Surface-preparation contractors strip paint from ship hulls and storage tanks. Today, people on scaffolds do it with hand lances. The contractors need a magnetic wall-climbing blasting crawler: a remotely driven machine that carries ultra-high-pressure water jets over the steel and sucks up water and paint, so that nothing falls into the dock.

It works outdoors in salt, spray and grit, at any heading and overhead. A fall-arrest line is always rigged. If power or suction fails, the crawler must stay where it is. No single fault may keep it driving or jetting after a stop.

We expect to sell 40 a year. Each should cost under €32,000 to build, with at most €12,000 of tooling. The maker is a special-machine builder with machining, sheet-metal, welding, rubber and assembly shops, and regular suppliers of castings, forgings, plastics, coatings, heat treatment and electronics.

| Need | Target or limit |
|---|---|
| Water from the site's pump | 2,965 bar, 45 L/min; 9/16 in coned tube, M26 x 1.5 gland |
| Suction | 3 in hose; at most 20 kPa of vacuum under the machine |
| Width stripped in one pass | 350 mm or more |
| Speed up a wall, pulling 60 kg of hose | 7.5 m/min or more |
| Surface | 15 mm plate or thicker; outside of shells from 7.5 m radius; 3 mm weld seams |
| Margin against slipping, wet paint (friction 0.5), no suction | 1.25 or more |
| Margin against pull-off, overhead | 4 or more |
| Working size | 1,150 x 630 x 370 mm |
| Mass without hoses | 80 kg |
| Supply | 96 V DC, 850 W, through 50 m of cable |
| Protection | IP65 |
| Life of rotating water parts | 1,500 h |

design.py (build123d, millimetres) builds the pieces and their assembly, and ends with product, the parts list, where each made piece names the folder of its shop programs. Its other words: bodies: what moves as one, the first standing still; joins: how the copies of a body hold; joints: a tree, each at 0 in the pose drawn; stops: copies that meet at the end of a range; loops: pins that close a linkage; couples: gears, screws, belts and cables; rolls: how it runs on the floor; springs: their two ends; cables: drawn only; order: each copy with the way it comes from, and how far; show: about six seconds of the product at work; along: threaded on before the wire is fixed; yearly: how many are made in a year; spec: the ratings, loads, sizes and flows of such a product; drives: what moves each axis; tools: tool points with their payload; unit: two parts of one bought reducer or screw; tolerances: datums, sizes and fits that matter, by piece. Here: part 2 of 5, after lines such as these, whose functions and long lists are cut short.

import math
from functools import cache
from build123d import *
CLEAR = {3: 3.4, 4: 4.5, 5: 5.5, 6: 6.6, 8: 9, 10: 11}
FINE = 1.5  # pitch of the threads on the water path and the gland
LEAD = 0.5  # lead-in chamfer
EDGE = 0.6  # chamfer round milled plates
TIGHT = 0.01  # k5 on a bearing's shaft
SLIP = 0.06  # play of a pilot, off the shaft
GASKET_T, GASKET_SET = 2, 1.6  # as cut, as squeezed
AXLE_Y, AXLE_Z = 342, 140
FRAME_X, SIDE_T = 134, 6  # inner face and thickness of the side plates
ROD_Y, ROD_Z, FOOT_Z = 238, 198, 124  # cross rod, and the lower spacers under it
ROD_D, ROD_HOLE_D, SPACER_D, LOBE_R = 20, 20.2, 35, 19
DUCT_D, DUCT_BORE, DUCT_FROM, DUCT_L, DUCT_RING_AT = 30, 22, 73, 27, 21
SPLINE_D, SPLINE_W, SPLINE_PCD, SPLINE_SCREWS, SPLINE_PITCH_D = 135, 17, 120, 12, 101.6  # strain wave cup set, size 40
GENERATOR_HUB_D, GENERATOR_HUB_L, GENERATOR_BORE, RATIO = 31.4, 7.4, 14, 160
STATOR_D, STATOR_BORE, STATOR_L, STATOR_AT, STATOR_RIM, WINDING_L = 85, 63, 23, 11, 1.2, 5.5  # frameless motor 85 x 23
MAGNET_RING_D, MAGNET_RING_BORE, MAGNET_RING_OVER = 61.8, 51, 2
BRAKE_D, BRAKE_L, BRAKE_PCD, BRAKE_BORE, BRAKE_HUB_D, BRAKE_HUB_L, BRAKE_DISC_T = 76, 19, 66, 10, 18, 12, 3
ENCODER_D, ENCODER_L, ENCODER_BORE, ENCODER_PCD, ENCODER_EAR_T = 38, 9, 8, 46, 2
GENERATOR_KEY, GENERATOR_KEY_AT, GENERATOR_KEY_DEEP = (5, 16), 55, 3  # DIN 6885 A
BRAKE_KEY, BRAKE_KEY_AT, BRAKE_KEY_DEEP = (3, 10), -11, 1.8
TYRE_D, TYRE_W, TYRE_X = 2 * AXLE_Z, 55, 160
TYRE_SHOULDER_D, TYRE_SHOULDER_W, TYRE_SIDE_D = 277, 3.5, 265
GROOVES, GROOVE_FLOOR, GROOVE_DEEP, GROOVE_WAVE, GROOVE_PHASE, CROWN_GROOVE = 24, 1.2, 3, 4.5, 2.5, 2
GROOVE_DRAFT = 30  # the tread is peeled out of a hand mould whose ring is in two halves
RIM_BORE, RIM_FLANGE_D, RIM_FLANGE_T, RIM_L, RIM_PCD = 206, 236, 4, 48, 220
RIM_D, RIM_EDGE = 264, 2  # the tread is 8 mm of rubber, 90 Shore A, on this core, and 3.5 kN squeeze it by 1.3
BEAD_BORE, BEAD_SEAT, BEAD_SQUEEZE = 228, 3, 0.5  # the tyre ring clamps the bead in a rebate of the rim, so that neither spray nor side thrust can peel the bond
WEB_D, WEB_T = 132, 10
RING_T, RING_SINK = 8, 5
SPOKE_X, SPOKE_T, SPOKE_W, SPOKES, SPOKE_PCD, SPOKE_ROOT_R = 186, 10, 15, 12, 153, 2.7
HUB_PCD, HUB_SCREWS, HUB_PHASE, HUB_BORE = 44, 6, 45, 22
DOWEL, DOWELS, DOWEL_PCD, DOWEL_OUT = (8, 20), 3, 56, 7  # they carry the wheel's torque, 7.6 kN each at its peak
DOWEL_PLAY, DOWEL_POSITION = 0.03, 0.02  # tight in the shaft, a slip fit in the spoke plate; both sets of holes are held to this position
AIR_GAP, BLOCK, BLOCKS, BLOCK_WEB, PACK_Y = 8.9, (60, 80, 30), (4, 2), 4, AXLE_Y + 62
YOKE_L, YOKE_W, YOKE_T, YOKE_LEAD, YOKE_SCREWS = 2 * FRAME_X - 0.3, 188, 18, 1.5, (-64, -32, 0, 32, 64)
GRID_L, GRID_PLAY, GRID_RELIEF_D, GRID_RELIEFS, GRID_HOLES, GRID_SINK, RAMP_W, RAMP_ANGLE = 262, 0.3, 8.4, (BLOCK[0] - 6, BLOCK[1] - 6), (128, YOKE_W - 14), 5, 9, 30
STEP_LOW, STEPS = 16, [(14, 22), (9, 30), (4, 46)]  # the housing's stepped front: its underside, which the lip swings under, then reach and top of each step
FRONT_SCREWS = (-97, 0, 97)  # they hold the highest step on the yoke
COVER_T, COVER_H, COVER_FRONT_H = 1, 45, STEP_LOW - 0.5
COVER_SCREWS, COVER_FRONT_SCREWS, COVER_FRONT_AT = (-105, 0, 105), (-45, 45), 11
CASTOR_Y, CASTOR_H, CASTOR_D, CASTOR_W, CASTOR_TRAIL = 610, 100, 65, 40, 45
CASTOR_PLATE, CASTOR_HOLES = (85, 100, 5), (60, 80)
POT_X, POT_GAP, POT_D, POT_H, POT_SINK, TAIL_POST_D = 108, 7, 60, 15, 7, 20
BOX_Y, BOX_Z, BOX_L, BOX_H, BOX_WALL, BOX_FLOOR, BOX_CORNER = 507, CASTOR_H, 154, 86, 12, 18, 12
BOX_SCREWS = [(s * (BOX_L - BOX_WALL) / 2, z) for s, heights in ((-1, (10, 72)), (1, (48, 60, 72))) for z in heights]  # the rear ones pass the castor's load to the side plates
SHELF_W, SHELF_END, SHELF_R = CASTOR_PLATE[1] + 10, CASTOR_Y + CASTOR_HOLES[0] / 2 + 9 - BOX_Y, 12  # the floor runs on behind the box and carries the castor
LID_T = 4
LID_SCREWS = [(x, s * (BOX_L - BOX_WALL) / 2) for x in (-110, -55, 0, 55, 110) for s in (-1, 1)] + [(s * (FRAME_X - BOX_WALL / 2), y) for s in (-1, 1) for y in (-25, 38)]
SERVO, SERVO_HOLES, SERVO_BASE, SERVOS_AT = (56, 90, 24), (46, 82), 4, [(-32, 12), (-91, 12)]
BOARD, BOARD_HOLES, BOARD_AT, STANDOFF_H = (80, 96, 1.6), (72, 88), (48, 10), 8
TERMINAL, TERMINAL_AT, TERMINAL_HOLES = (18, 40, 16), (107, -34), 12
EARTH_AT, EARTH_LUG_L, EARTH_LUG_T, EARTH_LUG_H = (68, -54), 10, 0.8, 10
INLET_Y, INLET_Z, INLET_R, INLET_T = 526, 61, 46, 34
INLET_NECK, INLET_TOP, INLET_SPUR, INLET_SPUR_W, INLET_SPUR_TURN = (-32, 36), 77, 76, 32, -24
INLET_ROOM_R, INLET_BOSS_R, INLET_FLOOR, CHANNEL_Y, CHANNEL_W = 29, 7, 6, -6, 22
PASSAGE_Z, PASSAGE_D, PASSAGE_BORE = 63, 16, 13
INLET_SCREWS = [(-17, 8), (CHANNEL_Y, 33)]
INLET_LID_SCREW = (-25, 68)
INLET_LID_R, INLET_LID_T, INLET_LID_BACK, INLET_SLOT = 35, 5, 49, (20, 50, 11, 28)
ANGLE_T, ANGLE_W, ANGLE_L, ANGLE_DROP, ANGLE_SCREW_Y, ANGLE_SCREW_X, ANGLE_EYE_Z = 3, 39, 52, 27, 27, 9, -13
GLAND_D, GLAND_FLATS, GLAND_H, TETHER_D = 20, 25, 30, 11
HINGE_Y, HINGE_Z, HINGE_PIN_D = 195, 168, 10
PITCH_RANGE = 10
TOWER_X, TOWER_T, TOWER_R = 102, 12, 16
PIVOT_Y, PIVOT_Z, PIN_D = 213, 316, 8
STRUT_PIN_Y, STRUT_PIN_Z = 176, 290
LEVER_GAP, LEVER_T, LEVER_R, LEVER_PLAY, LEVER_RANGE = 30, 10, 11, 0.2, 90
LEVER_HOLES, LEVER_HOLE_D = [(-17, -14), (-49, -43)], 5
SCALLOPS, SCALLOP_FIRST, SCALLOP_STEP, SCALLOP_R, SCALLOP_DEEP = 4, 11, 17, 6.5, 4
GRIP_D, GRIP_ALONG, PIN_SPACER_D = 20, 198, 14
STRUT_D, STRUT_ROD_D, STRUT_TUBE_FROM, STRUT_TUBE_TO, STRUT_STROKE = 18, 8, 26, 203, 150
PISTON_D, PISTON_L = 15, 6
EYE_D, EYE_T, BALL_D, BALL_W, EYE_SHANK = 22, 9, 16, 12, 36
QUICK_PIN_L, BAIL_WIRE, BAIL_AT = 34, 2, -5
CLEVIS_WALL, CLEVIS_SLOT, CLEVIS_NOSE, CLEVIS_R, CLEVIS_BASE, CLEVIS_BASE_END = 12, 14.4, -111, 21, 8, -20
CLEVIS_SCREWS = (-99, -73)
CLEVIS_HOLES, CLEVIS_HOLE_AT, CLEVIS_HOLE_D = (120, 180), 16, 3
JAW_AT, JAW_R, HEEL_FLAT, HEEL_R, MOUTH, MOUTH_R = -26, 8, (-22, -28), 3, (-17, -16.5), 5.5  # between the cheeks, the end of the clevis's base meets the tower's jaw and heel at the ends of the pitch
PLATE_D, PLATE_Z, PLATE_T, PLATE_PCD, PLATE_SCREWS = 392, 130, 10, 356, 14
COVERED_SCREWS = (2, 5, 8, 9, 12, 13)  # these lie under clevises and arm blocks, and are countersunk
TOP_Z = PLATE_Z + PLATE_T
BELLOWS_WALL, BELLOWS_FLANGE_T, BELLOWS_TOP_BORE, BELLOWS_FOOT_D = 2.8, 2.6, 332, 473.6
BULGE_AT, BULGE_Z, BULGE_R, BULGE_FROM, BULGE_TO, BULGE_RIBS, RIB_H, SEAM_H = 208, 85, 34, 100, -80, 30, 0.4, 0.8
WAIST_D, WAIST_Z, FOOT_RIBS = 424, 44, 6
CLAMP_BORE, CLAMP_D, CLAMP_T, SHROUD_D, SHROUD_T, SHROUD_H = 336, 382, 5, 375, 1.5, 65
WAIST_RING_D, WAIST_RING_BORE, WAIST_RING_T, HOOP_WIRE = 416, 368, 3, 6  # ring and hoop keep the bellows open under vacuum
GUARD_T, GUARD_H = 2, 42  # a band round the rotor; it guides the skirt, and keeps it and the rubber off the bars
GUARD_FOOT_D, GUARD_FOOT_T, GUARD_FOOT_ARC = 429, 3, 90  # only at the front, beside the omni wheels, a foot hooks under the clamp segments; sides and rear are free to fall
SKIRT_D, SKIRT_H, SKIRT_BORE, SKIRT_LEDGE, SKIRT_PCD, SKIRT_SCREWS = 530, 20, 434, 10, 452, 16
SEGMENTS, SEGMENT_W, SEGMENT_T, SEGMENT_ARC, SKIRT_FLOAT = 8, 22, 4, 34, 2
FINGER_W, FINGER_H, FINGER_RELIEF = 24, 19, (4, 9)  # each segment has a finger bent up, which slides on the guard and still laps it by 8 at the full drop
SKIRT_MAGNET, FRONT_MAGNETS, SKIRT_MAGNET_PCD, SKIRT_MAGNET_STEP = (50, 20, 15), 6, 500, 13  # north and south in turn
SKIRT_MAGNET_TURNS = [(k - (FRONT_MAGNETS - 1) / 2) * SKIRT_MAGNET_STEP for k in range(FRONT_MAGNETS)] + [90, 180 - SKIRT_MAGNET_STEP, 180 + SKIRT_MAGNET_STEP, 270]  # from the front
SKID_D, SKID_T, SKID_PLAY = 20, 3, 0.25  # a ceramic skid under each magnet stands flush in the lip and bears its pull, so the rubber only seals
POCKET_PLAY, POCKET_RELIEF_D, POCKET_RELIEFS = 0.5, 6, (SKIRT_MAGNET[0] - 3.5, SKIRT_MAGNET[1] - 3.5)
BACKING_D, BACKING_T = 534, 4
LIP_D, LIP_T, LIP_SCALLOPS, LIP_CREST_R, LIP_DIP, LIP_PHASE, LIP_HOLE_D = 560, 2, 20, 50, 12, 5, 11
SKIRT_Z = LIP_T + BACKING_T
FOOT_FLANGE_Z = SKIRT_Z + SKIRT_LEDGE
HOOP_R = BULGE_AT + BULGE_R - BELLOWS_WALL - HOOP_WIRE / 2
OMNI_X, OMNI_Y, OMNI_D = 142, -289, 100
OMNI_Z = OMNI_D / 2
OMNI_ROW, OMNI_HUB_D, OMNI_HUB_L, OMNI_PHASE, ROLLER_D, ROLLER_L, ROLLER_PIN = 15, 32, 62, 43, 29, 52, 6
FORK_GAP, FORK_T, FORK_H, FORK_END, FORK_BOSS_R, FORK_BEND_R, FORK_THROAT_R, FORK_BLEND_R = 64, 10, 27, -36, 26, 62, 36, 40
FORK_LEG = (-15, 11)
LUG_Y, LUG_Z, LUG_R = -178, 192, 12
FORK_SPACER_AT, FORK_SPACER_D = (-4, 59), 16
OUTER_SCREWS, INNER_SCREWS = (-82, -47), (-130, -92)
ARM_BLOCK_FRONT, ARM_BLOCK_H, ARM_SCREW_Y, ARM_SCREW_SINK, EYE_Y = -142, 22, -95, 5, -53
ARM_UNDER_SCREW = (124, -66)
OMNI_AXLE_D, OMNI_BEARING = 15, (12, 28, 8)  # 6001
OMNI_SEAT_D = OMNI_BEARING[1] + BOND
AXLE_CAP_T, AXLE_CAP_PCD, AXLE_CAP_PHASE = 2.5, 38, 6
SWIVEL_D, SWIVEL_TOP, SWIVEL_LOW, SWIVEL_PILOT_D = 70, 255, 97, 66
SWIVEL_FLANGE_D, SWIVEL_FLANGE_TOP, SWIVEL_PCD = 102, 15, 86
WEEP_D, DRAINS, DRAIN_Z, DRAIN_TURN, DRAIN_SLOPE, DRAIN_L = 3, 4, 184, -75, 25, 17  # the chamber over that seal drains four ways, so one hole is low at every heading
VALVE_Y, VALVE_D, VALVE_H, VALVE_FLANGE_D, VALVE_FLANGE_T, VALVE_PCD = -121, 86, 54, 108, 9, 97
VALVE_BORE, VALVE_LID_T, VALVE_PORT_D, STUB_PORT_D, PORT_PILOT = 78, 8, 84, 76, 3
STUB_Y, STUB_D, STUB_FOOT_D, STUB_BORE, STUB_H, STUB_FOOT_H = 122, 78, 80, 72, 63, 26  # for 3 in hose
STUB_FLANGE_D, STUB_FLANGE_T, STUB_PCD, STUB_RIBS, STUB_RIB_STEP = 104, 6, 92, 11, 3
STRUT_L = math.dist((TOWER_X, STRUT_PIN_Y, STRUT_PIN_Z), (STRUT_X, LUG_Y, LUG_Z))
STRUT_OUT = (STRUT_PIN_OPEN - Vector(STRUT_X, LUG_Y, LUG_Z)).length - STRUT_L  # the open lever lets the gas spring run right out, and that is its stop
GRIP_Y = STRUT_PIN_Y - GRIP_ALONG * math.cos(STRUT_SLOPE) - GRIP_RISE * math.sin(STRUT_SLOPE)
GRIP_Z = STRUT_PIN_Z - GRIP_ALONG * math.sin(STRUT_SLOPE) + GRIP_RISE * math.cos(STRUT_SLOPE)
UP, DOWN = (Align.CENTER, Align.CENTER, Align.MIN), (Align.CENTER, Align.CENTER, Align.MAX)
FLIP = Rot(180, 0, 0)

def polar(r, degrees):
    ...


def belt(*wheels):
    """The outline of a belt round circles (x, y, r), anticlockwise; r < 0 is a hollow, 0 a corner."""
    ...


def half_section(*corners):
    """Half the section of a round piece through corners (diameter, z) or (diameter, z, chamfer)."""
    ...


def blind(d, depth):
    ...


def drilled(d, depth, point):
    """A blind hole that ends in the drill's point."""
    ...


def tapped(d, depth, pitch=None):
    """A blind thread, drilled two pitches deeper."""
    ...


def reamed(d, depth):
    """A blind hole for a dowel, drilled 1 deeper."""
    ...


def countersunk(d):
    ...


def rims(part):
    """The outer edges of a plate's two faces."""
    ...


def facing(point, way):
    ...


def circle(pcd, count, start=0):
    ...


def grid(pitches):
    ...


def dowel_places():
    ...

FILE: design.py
def make_wave_generator():
    d, race, hub = 0.95 * SPLINE_PITCH_D, 0.82 * SPLINE_PITCH_D, -SPLINE_W - GENERATOR_HUB_L
    with BuildPart() as plug:  # its ellipse of a few tenths isn't drawn
        revolve(half_section((GENERATOR_BORE, 0), (d, 0, LEAD), (d, -SPLINE_W + 0.3), (race + 6, -SPLINE_W + 0.3), (race + 6, -SPLINE_W / 2), (race - 6, -SPLINE_W / 2), (race - 6, -SPLINE_W + 0.3),
                             (GENERATOR_HUB_D, -SPLINE_W + 0.3), (GENERATOR_HUB_D, hub), (GENERATOR_BORE, hub)), Axis.Z)
        with Locations((0, 0, -SPLINE_W / 2)), PolarLocations(race / 2, 23):
            Sphere(3.6, rotation=(0, 90, 0))
        Box(GENERATOR_KEY[0], GENERATOR_BORE / 2 + 2.3, -hub, align=(Align.CENTER, Align.MIN, Align.MAX), mode=Mode.SUBTRACT)
    return plug.part


def make_stator():
    outer, inner, top = STATOR_D - 4.4, STATOR_BORE + 2.6, STATOR_L + WINDING_L
    with BuildPart() as stator:
        revolve(half_section((STATOR_BORE, 0), (inner, 0), (inner, -WINDING_L, 1.5), (outer, -WINDING_L, 1.5), (outer, 0), (STATOR_D, 0), (STATOR_D, STATOR_L), (outer, STATOR_L), (outer, top, 1.5),
                             (inner, top, 1.5), (inner, STATOR_L), (STATOR_BORE, STATOR_L)), Axis.Z)
        with Locations((0, 0, -WINDING_L), (0, 0, top)), PolarLocations((outer + inner) / 4, 18):
            Box(10, 1, 1.5 * WINDING_L, mode=Mode.SUBTRACT)  # between the coils
    return stator.part


def make_magnet_ring():
    with BuildPart() as ring:
        Cylinder(MAGNET_RING_D / 2, STATOR_L + 2 * MAGNET_RING_OVER, align=UP)
        Hole(MAGNET_RING_BORE / 2)
        with PolarLocations(MAGNET_RING_D / 2, 20):
            Box(5, 0.5, 4 * STATOR_L, mode=Mode.SUBTRACT)  # between the poles
    return ring.part


def make_brake():
    """Coil body and armature on three sleeves; z = 0 bolts to the shield."""
    with BuildPart() as brake:
        revolve(half_section((BRAKE_HUB_D + 1, -BRAKE_DISC_T), (BRAKE_D - 1, -BRAKE_DISC_T), (BRAKE_D - 1, -BRAKE_DISC_T - 3), (BRAKE_D, -BRAKE_DISC_T - 3), (BRAKE_D, -BRAKE_L, 0.8),
                             (BRAKE_HUB_D + 1, -BRAKE_L)), Axis.Z)
        with Locations(*circle(BRAKE_PCD, 3, 60)):
            Cylinder(3.5, BRAKE_DISC_T, align=DOWN)
            Hole(4.3 / 2)
        with Locations(*[Pos(0, 0, -BRAKE_L) * p * FLIP for p in circle(ENCODER_PCD, 2, 90)]):
            blind(3, 6)  # M3
    return brake.part


def make_brake_disc():
    with BuildPart() as disc:
        revolve(half_section((BRAKE_BORE, 0), (BRAKE_PCD - 9, 0), (BRAKE_PCD - 9, -BRAKE_DISC_T), (BRAKE_HUB_D, -BRAKE_DISC_T), (BRAKE_HUB_D, -BRAKE_HUB_L), (BRAKE_BORE, -BRAKE_HUB_L)), Axis.Z)
        Box(BRAKE_KEY[0], BRAKE_BORE / 2 + 1.4, BRAKE_HUB_L, align=(Align.CENTER, Align.MIN, Align.MAX), mode=Mode.SUBTRACT)
    return disc.part


def make_encoder():
    with BuildPart() as case:
        Cylinder(ENCODER_D / 2, ENCODER_L, align=DOWN)
        with BuildSketch():
            SlotCenterToCenter(ENCODER_PCD, 8, rotation=90)
        extrude(amount=-ENCODER_EAR_T)
        with Locations((ENCODER_D / 2, 0, -ENCODER_L / 2)):
            Box(8, 12, 6)  # keyed socket
        blind(ENCODER_BORE + 13, ENCODER_L - 1.5)
        with Locations(*circle(ENCODER_PCD, 2, 90)):
            Hole(CLEAR[3] / 2)
    return case.part


def make_encoder_hub():
    with BuildPart() as hub:
        revolve(half_section((ENCODER_BORE, -0.5), (ENCODER_BORE + 12, -0.5), (ENCODER_BORE + 12, 2 - ENCODER_L), (ENCODER_BORE, 2 - ENCODER_L)), Axis.Z)
    return hub.part


# ================================================================ wheel
def make_tyre():
    """Drawn about its middle plane."""
    half, r, ring, bead = TYRE_W / 2, TYRE_D / 2, RIM_FLANGE_D / 2 + 0.3, BEAD_BORE / 2
    wave = [(-half, -2), (-0.6 * half, GROOVE_WAVE), (-0.2 * half, -2.5), (0, -GROOVE_WAVE), (0.2 * half, -2.5), (0.6 * half, GROOVE_WAVE), (half, -2)]
    with BuildPart() as groove:
        for rise in (0, GROOVE_DEEP + 1):
            with BuildSketch(Plane((r - GROOVE_DEEP + rise, 0, 0), (0, 0, 1), (1, 0, 0))):
                with BuildLine():
                    flanks = [Spline(*[(a, b + s * (GROOVE_FLOOR / 2 + rise * math.tan(math.radians(GROOVE_DRAFT)))) for a, b in wave]) for s in (-1, 1)]
                    for end in (0, 1):
                        Line(flanks[0] @ end, flanks[1] @ end)
                make_face()
        loft(ruled=True)
    with BuildPart() as tyre:
        with BuildSketch(Plane.XZ):
            with BuildLine():
                shoulders = [(TYRE_SHOULDER_D / 2, s * (half - TYRE_SHOULDER_W)) for s in (1, -1)]
                outer, inner, core, face = RIM_L - BEAD_SEAT - half, RIM_FLANGE_T - half, RIM_D / 2, RIM_L + BEAD_SQUEEZE - half
                Polyline(shoulders[0], (TYRE_SIDE_D / 2, half), (ring, half), (ring, face), (bead, face), (bead, outer), (core - RIM_EDGE, outer), (core, outer - RIM_EDGE),
                         (core, inner + RIM_EDGE), (core - RIM_EDGE, inner), (RIM_FLANGE_D / 2, inner), (RIM_FLANGE_D / 2, -half), (TYRE_SIDE_D / 2, -half), shoulders[1])
                ThreePointArc(shoulders[1], (r, 0), shoulders[0])
            make_face()
            with Locations((r, 0)):
                Rectangle(2 * CROWN_GROOVE, CROWN_GROOVE, mode=Mode.SUBTRACT)
        revolve(axis=Axis.Z)
        with PolarLocations(0, GROOVES, 180 / GROOVES):
            add(groove.part, mode=Mode.SUBTRACT)
    return tyre.part


def make_rim():
    seat, web = SPOKE_X - TYRE_X, SPOKE_X - TYRE_X - WEB_T
    with BuildPart() as rim:
        revolve(half_section((RIM_BORE, 0, LEAD), (RIM_FLANGE_D, 0), (RIM_FLANGE_D, RIM_FLANGE_T), (RIM_D, RIM_FLANGE_T, RIM_EDGE), (RIM_D, RIM_L - BEAD_SEAT, RIM_EDGE),
                             (BEAD_BORE, RIM_L - BEAD_SEAT), (BEAD_BORE, RIM_L), (RIM_BORE, RIM_L, LEAD), (RIM_BORE, seat), (WEB_D, seat, LEAD), (WEB_D, web, LEAD), (RIM_BORE, web)), Axis.Z)
        with PolarLocations(SPOKE_PCD / 2, SPOKES):
            Hole(6 / 2)  # M6
        with Locations((0, 0, RIM_L)), PolarLocations(RIM_PCD / 2, SPOKES):
            tapped(5, 11)
    return rim.part


def make_tyre_ring():
    with BuildPart() as ring:
        revolve(half_section((RIM_BORE, 0, LEAD), (RIM_FLANGE_D, 0, LEAD), (RIM_FLANGE_D, RING_T, LEAD), (RIM_BORE, RING_T, LEAD)), Axis.Z)
        with Locations((0, 0, RING_T)), PolarLocations(RIM_PCD / 2, SPOKES):
            Hole(CLEAR[5] / 2)
            blind(10, RING_SINK)
    return ring.part


def make_spoke_plate():
    tip = (RIM_BORE - 2 * SLIP) / 2  # the tips centre the rim
    with BuildPart() as plate:
        with BuildSketch() as star:
            with PolarLocations(0, SPOKES // 2, angular_range=180):
                Rectangle(2 * RIM_BORE, SPOKE_W)
            Circle(tip, mode=Mode.INTERSECT)
            fillet(star.vertices().filter_by(lambda v: math.hypot(v.X, v.Y) < tip / 2), SPOKE_ROOT_R)  # the cutter leaves the spokes' roots round
        extrude(amount=SPOKE_T)
        Hole(HUB_BORE / 2)
        with PolarLocations(SPOKE_PCD / 2, SPOKES):
            Hole(CLEAR[6] / 2)
        with PolarLocations(HUB_PCD / 2, HUB_SCREWS, HUB_PHASE):
            Hole(CLEAR[8] / 2)
        with Locations(*[p * FLIP for p in dowel_places()]):
            reamed(DOWEL[0] + DOWEL_PLAY, DOWEL_OUT + 0.5)
    return plate.part


# ================================================================ magnets and tail
def on_pack(way, xs, z, off=0):
    """About the yoke's underside: places on the pack's front face (way -1) or rear face (1)."""
    return [facing((x, way * (YOKE_W / 2 + off), z), (0, way, 0)) for x in xs]


def cover_screw_places(off=0):
    """The front ones go into the housing, the rear ones into the yoke."""
    return on_pack(-1, COVER_FRONT_SCREWS, COVER_FRONT_AT - BLOCK[2], off) + on_pack(1, COVER_SCREWS, YOKE_T / 2, off)


def block_places():
    return GridLocations(BLOCK[0] + BLOCK_WEB, BLOCK[1] + BLOCK_WEB, *BLOCKS)


def make_yoke():
    """Closes the magnets' circuit, and ties the two side plates together."""
    with BuildPart() as yoke:
        Box(YOKE_L, YOKE_W, YOKE_T, align=UP)
        chamfer(yoke.edges().filter_by(Axis.Y).group_by(Axis.Z)[-1], YOKE_LEAD)
        with block_places():
            Hole(8 / 2)  # M8; a jacking screw lets each block down into its window, and sealant fills the hole afterwards
        with Locations(*[Pos(0, 0, YOKE_T) * p for p in grid(GRID_HOLES)]):
            Hole(5 / 2)
            blind(8, GRID_SINK)
        with Locations(*[facing((s * YOKE_L / 2, y, YOKE_T / 2), (s, 0, 0)) for s in SIDES for y in YOKE_SCREWS]):
            tapped(8, 15)
        with Locations(*on_pack(1, COVER_SCREWS, YOKE_T / 2)):
            tapped(4, 9)
        with Locations(*on_pack(-1, FRONT_SCREWS, YOKE_T / 2)):
            tapped(6, 10)
    return yoke.part


def make_magnet_grid():
    """The magnets' housing. It guides the blocks on to the yoke, holds them apart and backs the cover's ramps; its stepped front takes the knocks."""
    half, rise = YOKE_W / 2, RAMP_W * math.tan(math.radians(RAMP_ANGLE))
    with BuildPart() as frame:
        with BuildSketch(Plane.YZ):
            Polygon((RAMP_W - half, 0), (half - RAMP_W, 0), (half, rise), (half, BLOCK[2]), (-half, BLOCK[2]), (-half, rise), align=None)
            with Locations((-half, STEP_LOW)):
                for reach, top in STEPS:
                    Rectangle(reach, top - STEP_LOW, align=(Align.MAX, Align.MIN))
        extrude(amount=GRID_L / 2, both=True)
        with BuildSketch():
            with block_places():
                Rectangle(BLOCK[0] + GRID_PLAY, BLOCK[1] + GRID_PLAY)
                with GridLocations(*GRID_RELIEFS, 2, 2):
                    Circle(GRID_RELIEF_D / 2)
        extrude(amount=BLOCK[2], mode=Mode.SUBTRACT)
        with Locations(*[Pos(0, 0, BLOCK[2]) * p for p in grid(GRID_HOLES)]):
            tapped(4, 14)
        with Locations(*on_pack(-1, COVER_FRONT_SCREWS, COVER_FRONT_AT)):
            tapped(4, 8.2)
        with Locations(*on_pack(-1, FRONT_SCREWS, BLOCK[2] + YOKE_T / 2, STEPS[-1][0])):
            blind(CLEAR[6], STEPS[-1][0])
    return frame.part


def make_magnet_cover():
    """A channel with a ramp at each edge, to ride over weld seams; z = 0 is its inside floor."""
    t, half = COVER_T, YOKE_W / 2
    foot, knee = half - RAMP_W + t, t + (RAMP_W - 2 * t) * math.tan(math.radians(RAMP_ANGLE))
    with BuildPart() as cover:
        with BuildSketch(Plane.YZ):
            for r, mode in ((2 * t, Mode.ADD), (t, Mode.SUBTRACT)):
                add(belt((-foot, t, r), (foot, t, r), (half - t, knee, r), (half - t + r, COVER_H, 0), (t - half - r, COVER_H, 0), (t - half, knee, r)), mode=mode)
            with Locations((0, COVER_FRONT_H)):
                Rectangle(YOKE_W, COVER_H, align=(Align.MAX, Align.MIN), mode=Mode.SUBTRACT)
        extrude(amount=GRID_L / 2, both=True)
        with Locations(*[Pos(0, 0, BLOCK[2]) * place for place in cover_screw_places(t)]):
            blind(5, t)
    return cover.part


@cache
def make_magnet_block(size):
    with BuildPart() as block:
        Box(*size, align=UP)
        chamfer(block.edges(), LEAD)
    return block.part


def make_tail_post():
    length = BOX_Z - POT_GAP - POT_H
    with BuildPart() as post:
        revolve(half_section((7, 0), (TAIL_POST_D, 0, LEAD), (TAIL_POST_D, length, LEAD), (7, length)), Axis.Z)
    return post.part


def make_pot_magnet():
    with BuildPart() as pot:
        revolve(half_section((15, 0), (POT_D, 0), (POT_D, POT_H, 2), (CLEAR[6], POT_H), (CLEAR[6], POT_SINK), (15, POT_SINK)), Axis.Z)
    return pot.part


def make_castor_plate():
    with BuildPart() as plate:
        Box(*CASTOR_PLATE, align=DOWN)
        fillet(plate.edges().filter_by(Axis.Z), 8)
        with Locations(*grid(CASTOR_HOLES)):
            Hole(CLEAR[8] / 2)
        revolve(half_section((0, -4), (56, -4), (66, -11), (16, -11), (16, -20.2), (24, -20.2), (18, -24), (0, -24)), Axis.Z)  # upper race and king pin
    return plate.part


def make_castor_fork():
    top, axle, gap, t = -16, CASTOR_D / 2 - CASTOR_H, CASTOR_W + 7, 4
    with BuildPart() as fork:
        with BuildSketch(Plane.YZ):
            with Locations((0, top - CASTOR_H)):
                RectangleRounded(gap + 2 * t, 2 * CASTOR_H, 2.5 * t)
                RectangleRounded(gap, 2 * CASTOR_H - 2 * t, 1.5 * t, mode=Mode.SUBTRACT)
        extrude(amount=CASTOR_D, both=True)
        extrude(Plane.XZ * belt((-CASTOR_TRAIL, axle, 13), (35, top - 14, 0), (35, top, 0), (-35, top, 0)), CASTOR_D, both=True, mode=Mode.INTERSECT)
        revolve(half_section((0, top), (70, top), (66, top + 5), (0, top + 5)), Axis.Z)  # lower race
        Hole(8.1)
        with Locations(facing((-CASTOR_TRAIL, 0, axle), (0, 1, 0))):
            Cylinder(5, gap + 2 * t + 16)
        for side in (-1, 1):  # bolt head and nut
            with BuildSketch(Plane((-CASTOR_TRAIL, side * (gap / 2 + t), axle), (1, 0, 0), (0, side, 0))):
                RegularPolygon(8, 6, major_radius=False)
            extrude(amount=7)
    return fork.part


def make_castor_wheel():
    half, hub = CASTOR_W / 2, CASTOR_W / 2 + 3.3
    with BuildPart() as wheel:
        revolve(half_section((10.2, -hub), (22, -hub), (22, -half), (CASTOR_D, -half, 3), (CASTOR_D, half, 3), (22, half), (22, hub), (10.2, hub)), Axis.Z)
    return wheel.part

# ================================================================ control box and cable inlet
def make_box():
    with BuildPart() as box:
        Box(2 * FRAME_X, BOX_L, BOX_H, align=UP)
        with BuildSketch() as floor:
            Rectangle(2 * FRAME_X, BOX_L)
            Rectangle(SHELF_W, SHELF_END, align=(Align.CENTER, Align.MIN))
            fillet(floor.vertices().filter_by(lambda v: abs(v.X) < SHELF_W), SHELF_R)
        extrude(amount=BOX_FLOOR)
        with BuildSketch(Plane.XY.offset(BOX_FLOOR)):
            RectangleRounded(2 * (FRAME_X - BOX_WALL), BOX_L - 2 * BOX_WALL, BOX_CORNER)
        extrude(amount=BOX_H, mode=Mode.SUBTRACT)
        with Locations(*[(x, y, BOX_H) for x, y in LID_SCREWS]):
            tapped(4, 9)
        with Locations(*[Pos(x, y, BOX_FLOOR) * p for x, y in SERVOS_AT for p in grid(SERVO_HOLES)], (*EARTH_AT, BOX_FLOOR)):
            tapped(4, 8.5)
        with Locations(*[Pos(*BOARD_AT, BOX_FLOOR) * p for p in grid(BOARD_HOLES)], *[(TERMINAL_AT[0], TERMINAL_AT[1] + s * TERMINAL_HOLES / 2, BOX_FLOOR) for s in (-1, 1)]):
            tapped(3, 8)
        with Locations(*[Pos(0, CASTOR_Y - BOX_Y) * Rot(0, 0, 90) * p * FLIP for p in grid(CASTOR_HOLES)]):
            tapped(8, 13)
        with Locations(*[Pos(s * POT_X, (BOX_L - BOX_WALL) / 2) * FLIP for s in SIDES]):
            tapped(6, 12)
        with Locations(*[facing((s * FRAME_X, y, z), (s, 0, 0)) for s in SIDES for y, z in BOX_SCREWS]):
            tapped(6, 12)
        with Locations(facing((0, -BOX_L / 2, AXLE_Z - BOX_Z), (0, -1, 0))):
            blind(DUCT_D, BOX_WALL)
            Cone(DUCT_D / 2, DUCT_D / 2 + 1, 1, align=DOWN, mode=Mode.SUBTRACT)
        with Locations(facing((FRAME_X, INLET_Y + CHANNEL_Y - BOX_Y, INLET_Z + PASSAGE_Z - BOX_Z), (1, 0, 0))):
            drilled(PASSAGE_D, BOX_WALL, 118)
    return box.part


def make_box_lid():
    with BuildPart() as lid:
        with BuildSketch():
            RectangleRounded(2 * FRAME_X - 1, BOX_L, 3)
            with Locations(*LID_SCREWS):
                Circle(CLEAR[4] / 2, mode=Mode.SUBTRACT)
        extrude(amount=LID_T)
    return lid.part


def make_box_gasket():
    with BuildPart() as gasket:
        with BuildSketch():
            RectangleRounded(2 * FRAME_X - 1, BOX_L, 3)
            RectangleRounded(2 * (FRAME_X - BOX_WALL), BOX_L - 2 * BOX_WALL, BOX_CORNER, mode=Mode.SUBTRACT)
            with Locations(*LID_SCREWS):
                Circle(CLEAR[4] / 2, mode=Mode.SUBTRACT)
        extrude(amount=GASKET_T)
    return gasket.part


@cache
def make_servo_drive():
    with BuildPart() as drive:
        Box(SERVO[0], SERVO[1], SERVO_BASE, align=UP)
        Box(SERVO[0], SERVO[1] - 18, SERVO[2], align=UP)
        with Locations((0, 0, SERVO[2])), GridLocations(18, 44, 3, 2):
            Box(14, 10, 6, align=UP)  # keyed plugs: motor, feedback, control and supply
        with Locations(*grid(SERVO_HOLES)):
            Hole(CLEAR[4] / 2)
    return drive.part


def make_controller_board():
    with BuildPart() as board:
        Box(*BOARD, align=UP)
        with Locations(*grid(BOARD_HOLES)):
            Hole(3.2 / 2)
    return board.part


@cache
def make_standoff():
    with BuildPart() as standoff:
        with BuildSketch():
            RegularPolygon(2.75, 6, major_radius=False)
        extrude(amount=STANDOFF_H)
        Cylinder(3 / 2, 6, align=DOWN)
        with Locations((0, 0, STANDOFF_H)):
            blind(3, 6)
    return standoff.part


def make_terminal():
    with BuildPart() as terminal:
        Box(*TERMINAL, align=UP)
        with Locations((0, 0, TERMINAL[2])):
            with GridLocations(1, TERMINAL_HOLES, 1, 2):
                Hole(CLEAR[3] / 2)
                blind(6, TERMINAL[2] - 4)
            with GridLocations(10, TERMINAL_HOLES, 2, 3):
                blind(4, 3)
    return terminal.part


def make_earth_lug():
    with BuildPart() as lug:
        extrude(belt((0, 0, 4), (EARTH_LUG_L, 0, 3.2)), EARTH_LUG_T)
        Hole(4.3 / 2)
        with Locations((EARTH_LUG_L, 0, 0)):
            add(make_ring(3.4, 5.6, EARTH_LUG_H))
    return lug.part


def inlet_room():
    """The chamber round the boss, and the channel up to the passage."""
    with BuildSketch() as room:
        Circle(INLET_ROOM_R)
        with Locations((CHANNEL_Y, PASSAGE_Z / 2 - 1)):
            SlotCenterToCenter(PASSAGE_Z, CHANNEL_W, rotation=90)
        fillet(room.vertices().filter_by(lambda v: abs(math.hypot(v.X, v.Y) - INLET_ROOM_R) < 0.01 and v.Y > 1), 4)
    return room.sketch


def gland_place():
    return Rot(0, 0, INLET_SPUR_TURN) * facing((INLET_SPUR, 0, INLET_T / 2), (1, 0, 0))


def make_inlet_housing():
    """Drawn about its round part; z = 0 lies on the side plate."""
    with BuildPart() as housing:
        with BuildSketch() as outline:
            Circle(INLET_R)
            with Locations((INLET_NECK[0], 0)):
                Rectangle(INLET_NECK[1] - INLET_NECK[0], INLET_TOP, align=Align.MIN)
            with Locations(Rot(0, 0, INLET_SPUR_TURN)):
                Rectangle(INLET_SPUR, INLET_SPUR_W, align=(Align.MIN, Align.CENTER))
            fillet(outline.vertices().filter_by(lambda v: math.hypot(v.X, v.Y) < INLET_R + 0.01), 10)
            fillet(outline.vertices().group_by(Axis.Y)[-1], 2)
        extrude(amount=INLET_T)
        extrude(Pos(0, 0, INLET_FLOOR) * inlet_room(), INLET_T, mode=Mode.SUBTRACT)
        Cylinder(INLET_BOSS_R, INLET_T, align=UP)
        with Locations((CHANNEL_Y, PASSAGE_Z)):
            Hole(PASSAGE_D / 2)
        with Locations(*INLET_SCREWS):
            Hole(CLEAR[6] / 2)
        with Locations((0, 0, INLET_T)):
            tapped(8, 16)
            with Locations(INLET_LID_SCREW):
                tapped(5, 12)
        with Locations(gland_place()):
            blind(GLAND_D, 12)
            blind(GLAND_D - FINE, INLET_SPUR - INLET_ROOM_R + 2)
        with Locations(*[facing((ANGLE_SCREW_Y, INLET_TOP, z), (0, 1, 0)) for z in (ANGLE_W / 2 - ANGLE_SCREW_X, ANGLE_W / 2 + ANGLE_SCREW_X)]):
            tapped(5, 11)
    return housing.part


def make_inlet_lid():
    with BuildPart() as lid:
        extrude(belt((0, 0, INLET_LID_R), (INLET_NECK[1] + 4, 46, -5), (INLET_LID_BACK - 3, 52, 2), (INLET_LID_BACK - 3, INLET_TOP - 5, 2), (INLET_NECK[0] + 3, INLET_TOP - 4, 3)), INLET_LID_T)
        with BuildSketch():
            with Locations(INLET_SLOT[:2]):
                RectangleRounded(*INLET_SLOT[2:], 2)
        extrude(amount=INLET_LID_T, mode=Mode.SUBTRACT)
        Hole(CLEAR[8] / 2)
        with Locations(INLET_LID_SCREW):
            Hole(CLEAR[5] / 2)
    return lid.part


def make_inlet_gasket():
    with BuildPart() as gasket:
        extrude(belt((0, 0, INLET_LID_R), (9, INLET_TOP - 4, 3), (INLET_NECK[0] + 3, INLET_TOP - 4, 3)), GASKET_T)
        Hole(CLEAR[8] / 2)
        with Locations(INLET_LID_SCREW):
            Hole(CLEAR[5] / 2)
    return gasket.part


def make_tether_angle():
    """The inside corner of the bend lies on the x axis."""
    t = ANGLE_T
    with BuildPart() as angle:
        with BuildSketch(Plane.YZ) as section:
            Polygon((0, 0), (-ANGLE_L, 0), (-ANGLE_L, t), (t, t), (t, -ANGLE_DROP), (0, -ANGLE_DROP), align=None)
            fillet(section.vertices().sort_by_distance((t, t))[0], 2.25 * t)
            fillet(section.vertices().sort_by_distance((0, 0))[0], 1.25 * t)
        extrude(amount=ANGLE_W / 2, both=True)
        with Locations(*[(s * ANGLE_SCREW_X, ANGLE_SCREW_Y - INLET_LID_BACK) for s in SIDES]):
            Hole(CLEAR[5] / 2)
        with Locations(facing((ANGLE_SCREW_X, t, ANGLE_EYE_Z), (0, 1, 0))):
            blind(CLEAR[5], t)
    return angle.part


def make_gland():
    with BuildPart() as gland:
        revolve(half_section((TETHER_D + 2, -8), (GLAND_D, -8, 0.7), (GLAND_D, 0), (GLAND_FLATS - 1, 0), (GLAND_FLATS - 1, GLAND_H, 5), (TETHER_D, GLAND_H), (TETHER_D, 8), (TETHER_D + 2, 7)), Axis.Z)
        for z, height in ((1, 5.5), (8, 9)):  # hexagons of body and dome nut
            with BuildSketch(Plane.XY.offset(z)):
                RegularPolygon(GLAND_FLATS / 2, 6, major_radius=False)
                Circle(GLAND_D / 2, mode=Mode.SUBTRACT)
            extrude(amount=height)
    return gland.part


# ================================================================ towers, levers and struts
def make_tower():
    """Drawn about the head's hinge."""
    rod, foot, pivot = (ROD_Y - HINGE_Y, ROD_Z - HINGE_Z), (ROD_Y - HINGE_Y, FOOT_Z - HINGE_Z), (PIVOT_Y - HINGE_Y, PIVOT_Z - HINGE_Z)
    jaw = Vector(JAW_AT, TOP_Z + CLEVIS_BASE + JAW_R - HINGE_Z).rotate(Axis.Z, -PITCH_RANGE)
    heel = [Vector(CLEVIS_BASE_END + HEEL_R, z).rotate(Axis.Z, PITCH_RANGE) for z in HEEL_FLAT]
    with BuildPart() as tower:
        extrude(belt((*foot, TOWER_R), (*rod, LOBE_R), (pivot[0] + TOWER_R + 10, 60, -10), (*pivot, TOWER_R), (pivot[0] - TOWER_R - 14, 58, -14), (-27, 36, 8), (jaw.X, jaw.Y, JAW_R), (*MOUTH, -MOUTH_R),
                     *[(p.X, p.Y, HEEL_R) for p in heel], (10, -53, -18)), TOWER_T / 2, both=True)
        chamfer(rims(tower), EDGE)
        for place, d in (((0, 0), HINGE_PIN_D + 2), (pivot, PIN_D + 2), (rod, ROD_HOLE_D), (foot, 8)):  # two bushes, the cross rod, M8
            with Locations(place):
                Hole(d / 2)
    return tower.part


@cache
def make_lever_cheek():
    """Drawn about the pivot."""
    grip = Vector(GRIP_Y - PIVOT_Y, GRIP_Z - PIVOT_Z)
    shoulder = Vector(-91, -26)
    run = shoulder - grip
    slope = math.degrees(math.atan2(run.Y, run.X) + math.asin((22 - LEVER_R) / run.length))
    with BuildPart() as cheek:
        with BuildSketch():
            add(belt((grip.X, grip.Y, LEVER_R), (-100, -33, -5), (-60, -43, 13), (0, 0, LEVER_R), (-55, -21, -5), (shoulder.X, shoulder.Y, 22)))
            with Locations(Pos(grip) * Rot(0, 0, slope)):
                with Locations(*[(SCALLOP_FIRST + k * SCALLOP_STEP, LEVER_R + SCALLOP_R - SCALLOP_DEEP) for k in range(SCALLOPS)]):
                    Circle(SCALLOP_R, mode=Mode.SUBTRACT)
        extrude(amount=LEVER_T / 2, both=True)
        chamfer(rims(cheek), EDGE)
        with Locations((0, 0), (STRUT_PIN_Y - PIVOT_Y, STRUT_PIN_Z - PIVOT_Z)):
            Hole(PIN_D / 2)
        with Locations(grip):
            Hole(CLEAR[5] / 2)
        with Locations(*LEVER_HOLES):
            Hole(LEVER_HOLE_D / 2)
    return cheek.part


def make_grip():
    half = LEVER_GAP / 2
    with BuildPart() as grip:
        revolve(half_section((0, -half), (GRIP_D, -half, LEAD), (GRIP_D, half, LEAD), (0, half)), Axis.Z)
        Hole(CLEAR[5] / 2)
    return grip.part


@cache
def make_pin_spacer():
    length, bore = (LEVER_GAP - BALL_W) / 2 - LEVER_PLAY, PIN_D + 0.2
    with BuildPart() as spacer:
        revolve(half_section((bore, 0), (PIN_SPACER_D - 3, 0), (PIN_SPACER_D, 3), (PIN_SPACER_D, length, 0.3), (bore, length)), Axis.Z)
    return spacer.part


def strut_eye():
    """A rod end about its ball; the shank points along x."""
    with BuildPart() as eye:
        Cylinder(EYE_D / 2, EYE_T)
        chamfer(eye.edges().filter_by(GeomType.CIRCLE), 1)
        with Locations(facing((EYE_D / 2 - 2, 0, 0), (1, 0, 0))):
            Cone(EYE_T / 2 - 0.2, 6.2, STRUT_TUBE_FROM - EYE_D / 2 + 2, align=UP)
        Sphere(BALL_D / 2 + 0.03, mode=Mode.SUBTRACT)
    return eye.part


@cache
def make_strut_tube():
    bottom = STRUT_TUBE_FROM + 9
    with BuildPart() as tube:
        with Locations(facing((STRUT_TUBE_FROM, 0, 0), (1, 0, 0))):
            Cylinder(STRUT_D / 2, STRUT_TUBE_TO - STRUT_TUBE_FROM, align=UP)
        fillet(tube.edges().filter_by(GeomType.CIRCLE), 2)
        with Locations(facing((STRUT_TUBE_TO, 0, 0), (1, 0, 0))):
            blind(STRUT_ROD_D + 0.1, STRUT_TUBE_TO - bottom)
        with Locations(facing((bottom + STRUT_STROKE + PISTON_L, 0, 0), (1, 0, 0))):
            blind(PISTON_D + 0.1, STRUT_STROKE + PISTON_L)
        add(strut_eye())
    return tube.part


@cache
def make_strut_rod():
    length = STRUT_L - STRUT_TUBE_FROM - 9 - (STRUT_STROKE - STRUT_OUT)
    with BuildPart() as rod:
        add(strut_eye())
        with Locations(facing((STRUT_TUBE_FROM, 0, 0), (1, 0, 0))):
            Cylinder(STRUT_ROD_D / 2, length - STRUT_TUBE_FROM, align=UP)
            Cylinder(6.2, EYE_SHANK - STRUT_TUBE_FROM, align=UP)
        with Locations(facing((length, 0, 0), (1, 0, 0))):
            Cylinder(PISTON_D / 2, PISTON_L, align=DOWN)
        with BuildSketch(Plane.YZ.offset(EYE_SHANK)):
            RegularPolygon(6.5, 6, major_radius=False)  # lock nut
        extrude(amount=6)
    return rod.part


@cache
def make_strut_ball():
    with BuildPart() as ball:
        Sphere(BALL_D / 2)
        Box(BALL_D, BALL_D, BALL_W, mode=Mode.INTERSECT)
        Hole(PIN_D / 2)
    return ball.part


@cache
def make_quick_pin():
    """z = 0 is the underside of its head."""
    with BuildPart() as pin:
        revolve(half_section((0, -9), (13, -9, 1), (13, 0), (PIN_D - 0.1, 0), (PIN_D - 0.1, QUICK_PIN_L, 1.5), (0, QUICK_PIN_L)), Axis.Z)
        with Locations(facing((0, 0, BAIL_AT), (1, 0, 0))):
            Hole(BAIL_WIRE / 2 + 0.03)
    return pin.part


@cache
def make_pin_bail():
    """The sprung wire loop that swings over lug and eye and snaps on the pin behind them."""
    behind, astride = FORK_T + 1 + BALL_W + BAIL_WIRE / 2, (PIN_D + BAIL_WIRE) / 2
    with BuildPart() as bail:
        with BuildLine() as path:
            leg = [(1, 0, BAIL_AT), (9, 0, BAIL_AT), (8.5, 11, BAIL_AT + 1), (8, 17, 10), (6, 12.5, behind), (astride, -3, behind), (7, -31, behind + 22)]
            bends = [2, 7, 18, 6, 12, 3]
            FilletPolyline(*leg, *[(-x, y, z) for x, y, z in leg[::-1]], radius=bends + bends[::-1])
        with BuildSketch(Plane(leg[0], z_dir=(1, 0, 0))):
            Circle(BAIL_WIRE / 2)
        sweep(path=path.wire())
    return bail.part


def make_clevis():
    """Drawn about the hinge; it stands on the head plate and straddles a tower."""
    low = TOP_Z - HINGE_Z
    with BuildPart() as clevis:
        extrude(belt((CLEVIS_NOSE + 3, low + 3, 3), (-14, low + 10, 10), (0, 0, CLEVIS_R), (CLEVIS_NOSE + 8, CLEVIS_R - 8, 8)), CLEVIS_WALL + CLEVIS_SLOT / 2, both=True)
        chamfer(rims(clevis), EDGE)
        with Locations((0, low + CLEVIS_BASE)):
            Box(-3 * CLEVIS_NOSE, -2 * low, CLEVIS_SLOT, align=(Align.CENTER, Align.MIN, Align.CENTER), mode=Mode.SUBTRACT)
        with Locations((CLEVIS_BASE_END, 0)):
            Box(-CLEVIS_NOSE, -4 * low, CLEVIS_SLOT, align=(Align.MIN, Align.CENTER, Align.CENTER), mode=Mode.SUBTRACT)
        Hole(HINGE_PIN_D / 2)
        with Locations(*[polar(CLEVIS_HOLE_AT, turn) for turn in CLEVIS_HOLES]):
            Hole(CLEVIS_HOLE_D / 2)
        with Locations(*[facing((y, low + CLEVIS_BASE, 0), (0, 1, 0)) for y in CLEVIS_SCREWS]):
            blind(CLEAR[8], CLEVIS_BASE)
    return clevis.part


# ================================================================ head and skirt
def plate_screw_places(covered):
    return [p for k, p in enumerate(circle(PLATE_PCD, PLATE_SCREWS)) if (k in COVERED_SCREWS) == covered]


def make_head_plate():
    with BuildPart() as plate:
        Cylinder(PLATE_D / 2, PLATE_T, align=UP)
        chamfer(rims(plate), EDGE)
        for y, d, pcd, screw, start in ((0, SWIVEL_PILOT_D, SWIVEL_PCD, 6, 0), (VALVE_Y, VALVE_PORT_D, VALVE_PCD, 4, 0), (STUB_Y, STUB_PORT_D, STUB_PCD, 5, 45)):
            with Locations((0, y)):
                Hole(d / 2)
                with PolarLocations(pcd / 2, 4, start):
                    Hole(screw / 2)  # tapped
        with Locations(*[(s * TOWER_X, HINGE_Y + y) for s in SIDES for y in CLEVIS_SCREWS], *[(s * OMNI_X, ARM_SCREW_Y) for s in SIDES]):
            Hole(8 / 2)  # M8
        with Locations(*[(s * ARM_UNDER_SCREW[0], ARM_UNDER_SCREW[1]) for s in SIDES]):
            Hole(CLEAR[8] / 2)
        with Locations(*plate_screw_places(covered=False)):
            Hole(CLEAR[5] / 2)
        with Locations((0, 0, PLATE_T)), Locations(*plate_screw_places(covered=True)):
            countersunk(5)
    return plate.part


def bellows_lines():
    """Half the bellows' section in the robot's frame: the corners of its ribbed outside and of its inside, both from the top down."""
    def bulge(r, degrees):
        return Vector(BULGE_AT, BULGE_Z) + Vector(*polar(r, degrees))

    t, top, foot, flange = BELLOWS_WALL, PLATE_D / 2, BELLOWS_FOOT_D / 2, PLATE_Z - BELLOWS_FLANGE_T
    waist, brim, step = Vector(WAIST_D / 2, WAIST_Z), Vector(foot, SKIRT_Z + SKIRT_H), (BULGE_TO - BULGE_FROM) / BULGE_RIBS
    crown = [bulge(BULGE_R - RIB_H * (1 - k % 2), BULGE_FROM + k * step / 2) for k in range(2 * BULGE_RIBS + 1)]
    crown[min(range(len(crown)), key=lambda k: abs(crown[k].Y - BULGE_Z))].X += SEAM_H  # the seam round its widest part
    roof = [waist + (brim - waist) * (k / 2 / FOOT_RIBS) + Vector(0, 2 * RIB_H * (k % 2)) for k in range(2 * FOOT_RIBS + 1)]
    outside = [(BELLOWS_TOP_BORE / 2, PLATE_Z), (top, PLATE_Z), (top, crown[0].Y + 1.5), *crown, (waist.X - 0.5, waist.Y + 4), *roof, (foot, FOOT_FLANGE_Z), (SKIRT_BORE / 2, FOOT_FLANGE_Z)]
    arc = [bulge(BULGE_R - t, a) for a in (BULGE_FROM + 2, 0, BULGE_TO - 3)]
    upper = [(BELLOWS_TOP_BORE / 2, flange), (top - t, flange), (top - t, arc[0].Y + 2), arc[0]]
    lower = [arc[2], (waist.X - t - 0.3, waist.Y + 5), (waist.X - t + 0.3, waist.Y - 1.4), (foot - t, brim.Y - 1.2), (foot - t, FOOT_FLANGE_Z + BELLOWS_FLANGE_T), (SKIRT_BORE / 2, FOOT_FLANGE_Z + BELLOWS_FLANGE_T)]
    return [Vector(p) for p in outside], [Vector(p) for p in upper], arc, [Vector(p) for p in lower]


def make_bellows():
    outside, upper, arc, lower = bellows_lines()
    with BuildPart() as bellows:
        with BuildSketch(Plane.XZ):
            with BuildLine():
                Polyline(*upper[::-1], *outside, *lower[::-1])
                ThreePointArc(*arc)
            make_face()
        revolve(axis=Axis.Z)
        for pcd, count, start, d, z in ((PLATE_PCD, PLATE_SCREWS, 0, 5, PLATE_Z), (SKIRT_PCD, SKIRT_SCREWS, 180 / SKIRT_SCREWS, 4, FOOT_FLANGE_Z + BELLOWS_FLANGE_T)):
            with Locations((0, 0, z)), PolarLocations(pcd / 2, count, start):
                blind(CLEAR[d], BELLOWS_FLANGE_T)
    return bellows.part


def make_clamp_ring():
    with BuildPart() as ring:
        Cylinder(CLAMP_D / 2, CLAMP_T, align=UP)
        Hole(CLAMP_BORE / 2)
        with PolarLocations(PLATE_PCD / 2, PLATE_SCREWS):
            Hole(5 / 2)  # M5
    return ring.part


def make_shroud():
    with BuildPart() as shroud:
        Cylinder(SHROUD_D / 2, SHROUD_H, align=DOWN)
        Hole(SHROUD_D / 2 - SHROUD_T)
    return shroud.part


def make_waist_ring():
    return make_ring(WAIST_RING_BORE, WAIST_RING_D, WAIST_RING_T)


def make_guard_band():
    return make_ring(WAIST_RING_D - 2 * GUARD_T, WAIST_RING_D, GUARD_H)


def make_guard_foot():
    with BuildPart() as foot:
        with BuildSketch(Plane.XZ):
            with Locations((WAIST_RING_D / 2, 0)):
                Rectangle((GUARD_FOOT_D - WAIST_RING_D) / 2, GUARD_FOOT_T, align=Align.MIN)
        revolve(axis=Axis.Z, revolution_arc=GUARD_FOOT_ARC)
    return foot.part


def make_bellows_hoop():
    with BuildPart() as hoop:
        Torus(HOOP_R, HOOP_WIRE / 2)
    return hoop.part


def skirt_holes():
    return PolarLocations(SKIRT_PCD / 2, SKIRT_SCREWS, 180 / SKIRT_SCREWS)


def skirt_magnet_places(z):
    return [Rot(0, 0, turn) * Pos(0, -SKIRT_MAGNET_PCD / 2, z) for turn in SKIRT_MAGNET_TURNS]


def make_skirt_ring():
    seat = BELLOWS_FOOT_D + 0.4
    with BuildPart() as ring:
        revolve(half_section((SKIRT_BORE, 0), (SKIRT_D, 0), (SKIRT_D, SKIRT_H, 1), (seat, SKIRT_H, 1), (seat, SKIRT_LEDGE), (SKIRT_BORE, SKIRT_LEDGE)), Axis.Z)
        with skirt_holes():
            Hole(CLEAR[4] / 2)
        with BuildSketch():
            with Locations(*skirt_magnet_places(0)):
                Rectangle(SKIRT_MAGNET[0] + POCKET_PLAY, SKIRT_MAGNET[1] + POCKET_PLAY)
                with GridLocations(*POCKET_RELIEFS, 2, 2):
                    Circle(POCKET_RELIEF_D / 2)
        extrude(amount=SKIRT_MAGNET[2] + POCKET_PLAY, mode=Mode.SUBTRACT)
    return ring.part


@cache
def make_clamp_segment():
    t, edge = SEGMENT_T, WAIST_RING_D / 2 + SKIRT_FLOAT
    with BuildPart() as segment:
        with BuildSketch():
            with BuildLine(mode=Mode.PRIVATE) as middle:
                CenterArc((0, 0), edge + SEGMENT_W / 2, -SEGMENT_ARC / 2, SEGMENT_ARC)
            SlotArc(middle.wire(), SEGMENT_W)
            with Locations(*[polar(SKIRT_PCD / 2, s * 180 / SKIRT_SCREWS) for s in (-1, 1)]):
                Circle(4 / 2, mode=Mode.SUBTRACT)  # M4
            with Locations((edge, 0)):
                Rectangle(2 * FINGER_RELIEF[1], FINGER_W + 2 * FINGER_RELIEF[0], mode=Mode.SUBTRACT)
        extrude(amount=t)
        with BuildSketch(Plane.XZ.shift_origin((edge, 0, 0))) as finger:
            Polygon((0, 0), (FINGER_RELIEF[1], 0), (FINGER_RELIEF[1], t), (t, t), (t, FINGER_H), (0, FINGER_H), align=None)
            fillet(finger.vertices().sort_by_distance((0, 0))[0], 2 * t)
            fillet(finger.vertices().sort_by_distance((t, t))[0], t)
        extrude(amount=FINGER_W / 2, both=True)
    return segment.part


def make_lip_backing():
    with BuildPart() as backing:
        Cylinder(BACKING_D / 2, BACKING_T, align=UP)
        Hole(SKIRT_BORE / 2)
        with skirt_holes(), Locations(FLIP):
            countersunk(4)
        with Locations(*[p * FLIP for p in skirt_magnet_places(0)]):
            blind(SKID_D + SKID_PLAY, SKID_T - LIP_T)
    return backing.part


def make_lip():
    step = 360 / LIP_SCALLOPS
    crests = [[(*polar(LIP_D / 2 - LIP_CREST_R, LIP_PHASE + k * step), LIP_CREST_R), (*polar(LIP_D / 2 - LIP_DIP + 20, LIP_PHASE + (k + 0.5) * step), -20)] for k in range(LIP_SCALLOPS)]
    with BuildPart() as lip:
        extrude(belt(*sum(crests, [])), LIP_T)
        Hole(SKIRT_BORE / 2)
        with skirt_holes():
            Hole(LIP_HOLE_D / 2)
        with Locations(*skirt_magnet_places(0)):
            Hole(SKID_D / 2 + SKID_PLAY)
    return lip.part


# ================================================================ forks and omni wheels
def fork(screws, lug):
    """A fork plate about the omni wheel's axle."""
    low, end, (front, back) = TOP_Z - OMNI_Z, FORK_END - OMNI_Y, FORK_LEG
    top, pin = low + FORK_H, (LUG_Y - OMNI_Y, LUG_Z - OMNI_Z)
    lugs = [(pin[0] + 25, top + 8, -8), (*pin, LUG_R), (pin[0] - 22, top + 6, -6)] if lug else []
    with BuildPart() as plate:
        extrude(belt((0, 0, FORK_BOSS_R), (back + FORK_BLEND_R, 44, -FORK_BLEND_R), (back + FORK_THROAT_R, low - FORK_THROAT_R, -FORK_THROAT_R), (end - 3, low + 3, 3), (end - 10, top - 10, 10), *lugs,
                     (front + FORK_BEND_R, top - FORK_BEND_R, FORK_BEND_R), (front - FORK_BLEND_R, 39, -FORK_BLEND_R)), FORK_T / 2, both=True)
        chamfer(rims(plate), EDGE)
        Hole(OMNI_SEAT_D / 2)
        chamfer(plate.edges().filter_by(GeomType.CIRCLE).filter_by(lambda e: abs(e.radius - OMNI_SEAT_D / 2) < 0.001), LEAD)
        with PolarLocations(AXLE_CAP_PCD / 2, 4, AXLE_CAP_PHASE):
            Hole(4 / 2)  # M4
        with Locations(FORK_SPACER_AT, *[(y - OMNI_Y, low + ARM_BLOCK_H / 2) for y in screws]):
            Hole(CLEAR[6] / 2)
        if lug:
            with Locations(pin):
                Hole(PIN_D / 2)
    return plate.part


def make_outer_fork():
    return fork(OUTER_SCREWS, lug=False)


def make_inner_fork():
    return fork(INNER_SCREWS, lug=True)


def make_left_arm_block():
    """Drawn about the foot of its eye bolt."""
    with BuildPart() as block:
        with Locations((0, (ARM_BLOCK_FRONT + FORK_END) / 2 - EYE_Y)):
            Box(FORK_GAP, FORK_END - ARM_BLOCK_FRONT, ARM_BLOCK_H, align=UP)
        with Locations((0, 0), (ARM_UNDER_SCREW[0] - OMNI_X, ARM_UNDER_SCREW[1] - EYE_Y, 0)):
            Hole(8 / 2)  # M8
        with Locations((0, ARM_SCREW_Y - EYE_Y, ARM_BLOCK_H)):
            Hole(CLEAR[8] / 2)
            blind(15, ARM_SCREW_SINK)
        for side, screws in ((1, OUTER_SCREWS), (-1, INNER_SCREWS)):
            with Locations(*[facing((side * FORK_GAP / 2, y - EYE_Y, ARM_BLOCK_H / 2), (side, 0, 0)) for y in screws]):
                tapped(6, 16)
    return block.part


def make_right_arm_block():
    with BuildPart() as block:
        add(mirror(make_left_arm_block(), Plane.YZ, mode=Mode.PRIVATE))
    return block.part


def make_fork_spacer():
    half = FORK_GAP / 2
    with BuildPart() as spacer:
        revolve(half_section((0, -half), (FORK_SPACER_D, -half, LEAD), (FORK_SPACER_D, half, LEAD), (0, half)), Axis.Z)
        with Locations(Pos(0, 0, half), FLIP * Pos(0, 0, half)):
            tapped(6, 13)
    return spacer.part


@cache
def make_omni_axle():
    seat, body, half, end = OMNI_BEARING[0] + TIGHT, OMNI_AXLE_D + 0.03, FORK_GAP / 2, FORK_GAP / 2 + OMNI_BEARING[2]
    with BuildPart() as axle:
        revolve(half_section((0, -end), (seat, -end, LEAD), (seat, -half), (body, -half, LEAD), (body, half, LEAD), (seat, half), (seat, end, LEAD), (0, end)), Axis.Z)
    return axle.part


@cache
def make_axle_cap():
    """z = 0 lies on the fork; its spigot holds the bearing's outer ring."""
    spigot, length = OMNI_BEARING[1] - 0.1, FORK_T - OMNI_BEARING[2]
    with BuildPart() as cap:
        revolve(half_section((0, 0), (OMNI_BEARING[1] - 5, 0), (OMNI_BEARING[1] - 5, -length), (spigot, -length, 0.3), (spigot, 0), (2 * FORK_BOSS_R, 0), (2 * FORK_BOSS_R, AXLE_CAP_T, LEAD), (0, AXLE_CAP_T)), Axis.Z)
        with PolarLocations(AXLE_CAP_PCD / 2, 4):
            Hole(CLEAR[4] / 2)
    return cap.part


def roller_places():
    """About the omni wheel: three rollers in each row, each with its z along its own pin."""
    return [Pos(0, 0, s * OMNI_ROW) * p * Rot(90, 0, 0) for s in (1, -1) for p in circle(OMNI_D - ROLLER_D, 3, 30 - 30 * s)]

@cache
def make_omni_carrier():
    with BuildPart() as row:
        revolve(half_section((0, -10), (OMNI_D - 4, -10, 3), (OMNI_D - 4, 10, 3), (0, 10)), Axis.Z)
        with PolarLocations(OMNI_D / 2 - ROLLER_D - 1, 3):
            Box(OMNI_D, ROLLER_L + 1, OMNI_D, align=(Align.MIN, Align.CENTER, Align.CENTER), mode=Mode.SUBTRACT)
        with PolarLocations(OMNI_D / 2 - 12, 3, 60), Locations((0, -4.5), (0, 4.5)):
            Cylinder(2.5, 22)  # rivets of the two die-cast halves
    with BuildPart() as carrier:
        with Locations(Pos(0, 0, OMNI_ROW), Pos(0, 0, -OMNI_ROW) * Rot(0, 0, 60)):
            add(row.part)
        with Locations(*roller_places()):
            Cylinder(ROLLER_PIN / 2, ROLLER_L + 2)
        Cylinder(OMNI_HUB_D / 2, OMNI_HUB_L)
        Hole(OMNI_AXLE_D / 2)
    return carrier.part


@cache
def make_omni_roller():
    half, bore = ROLLER_L / 2, ROLLER_PIN / 2 + 0.05
    end = math.sqrt((OMNI_D / 2) ** 2 - half**2) - (OMNI_D - ROLLER_D) / 2
    with BuildPart() as roller:
        with BuildSketch(Plane.XZ):
            with BuildLine():
                Polyline((end, half), (bore, half), (bore, -half), (end, -half))
                ThreePointArc((end, -half), (ROLLER_D / 2, 0), (end, half))
            make_face()
        revolve(axis=Axis.Z)
    return roller.part


# ================================================================ swivel and jet rotor
def drain_places():
    """About the swivel housing: the mouth of each drain, z pointing out of it and down."""
    return [Pos(0, 0, DRAIN_Z - TOP_Z) * p * Rot(0, 90 + DRAIN_SLOPE, 0) for p in circle(SWIVEL_D, DRAINS, DRAIN_TURN)]
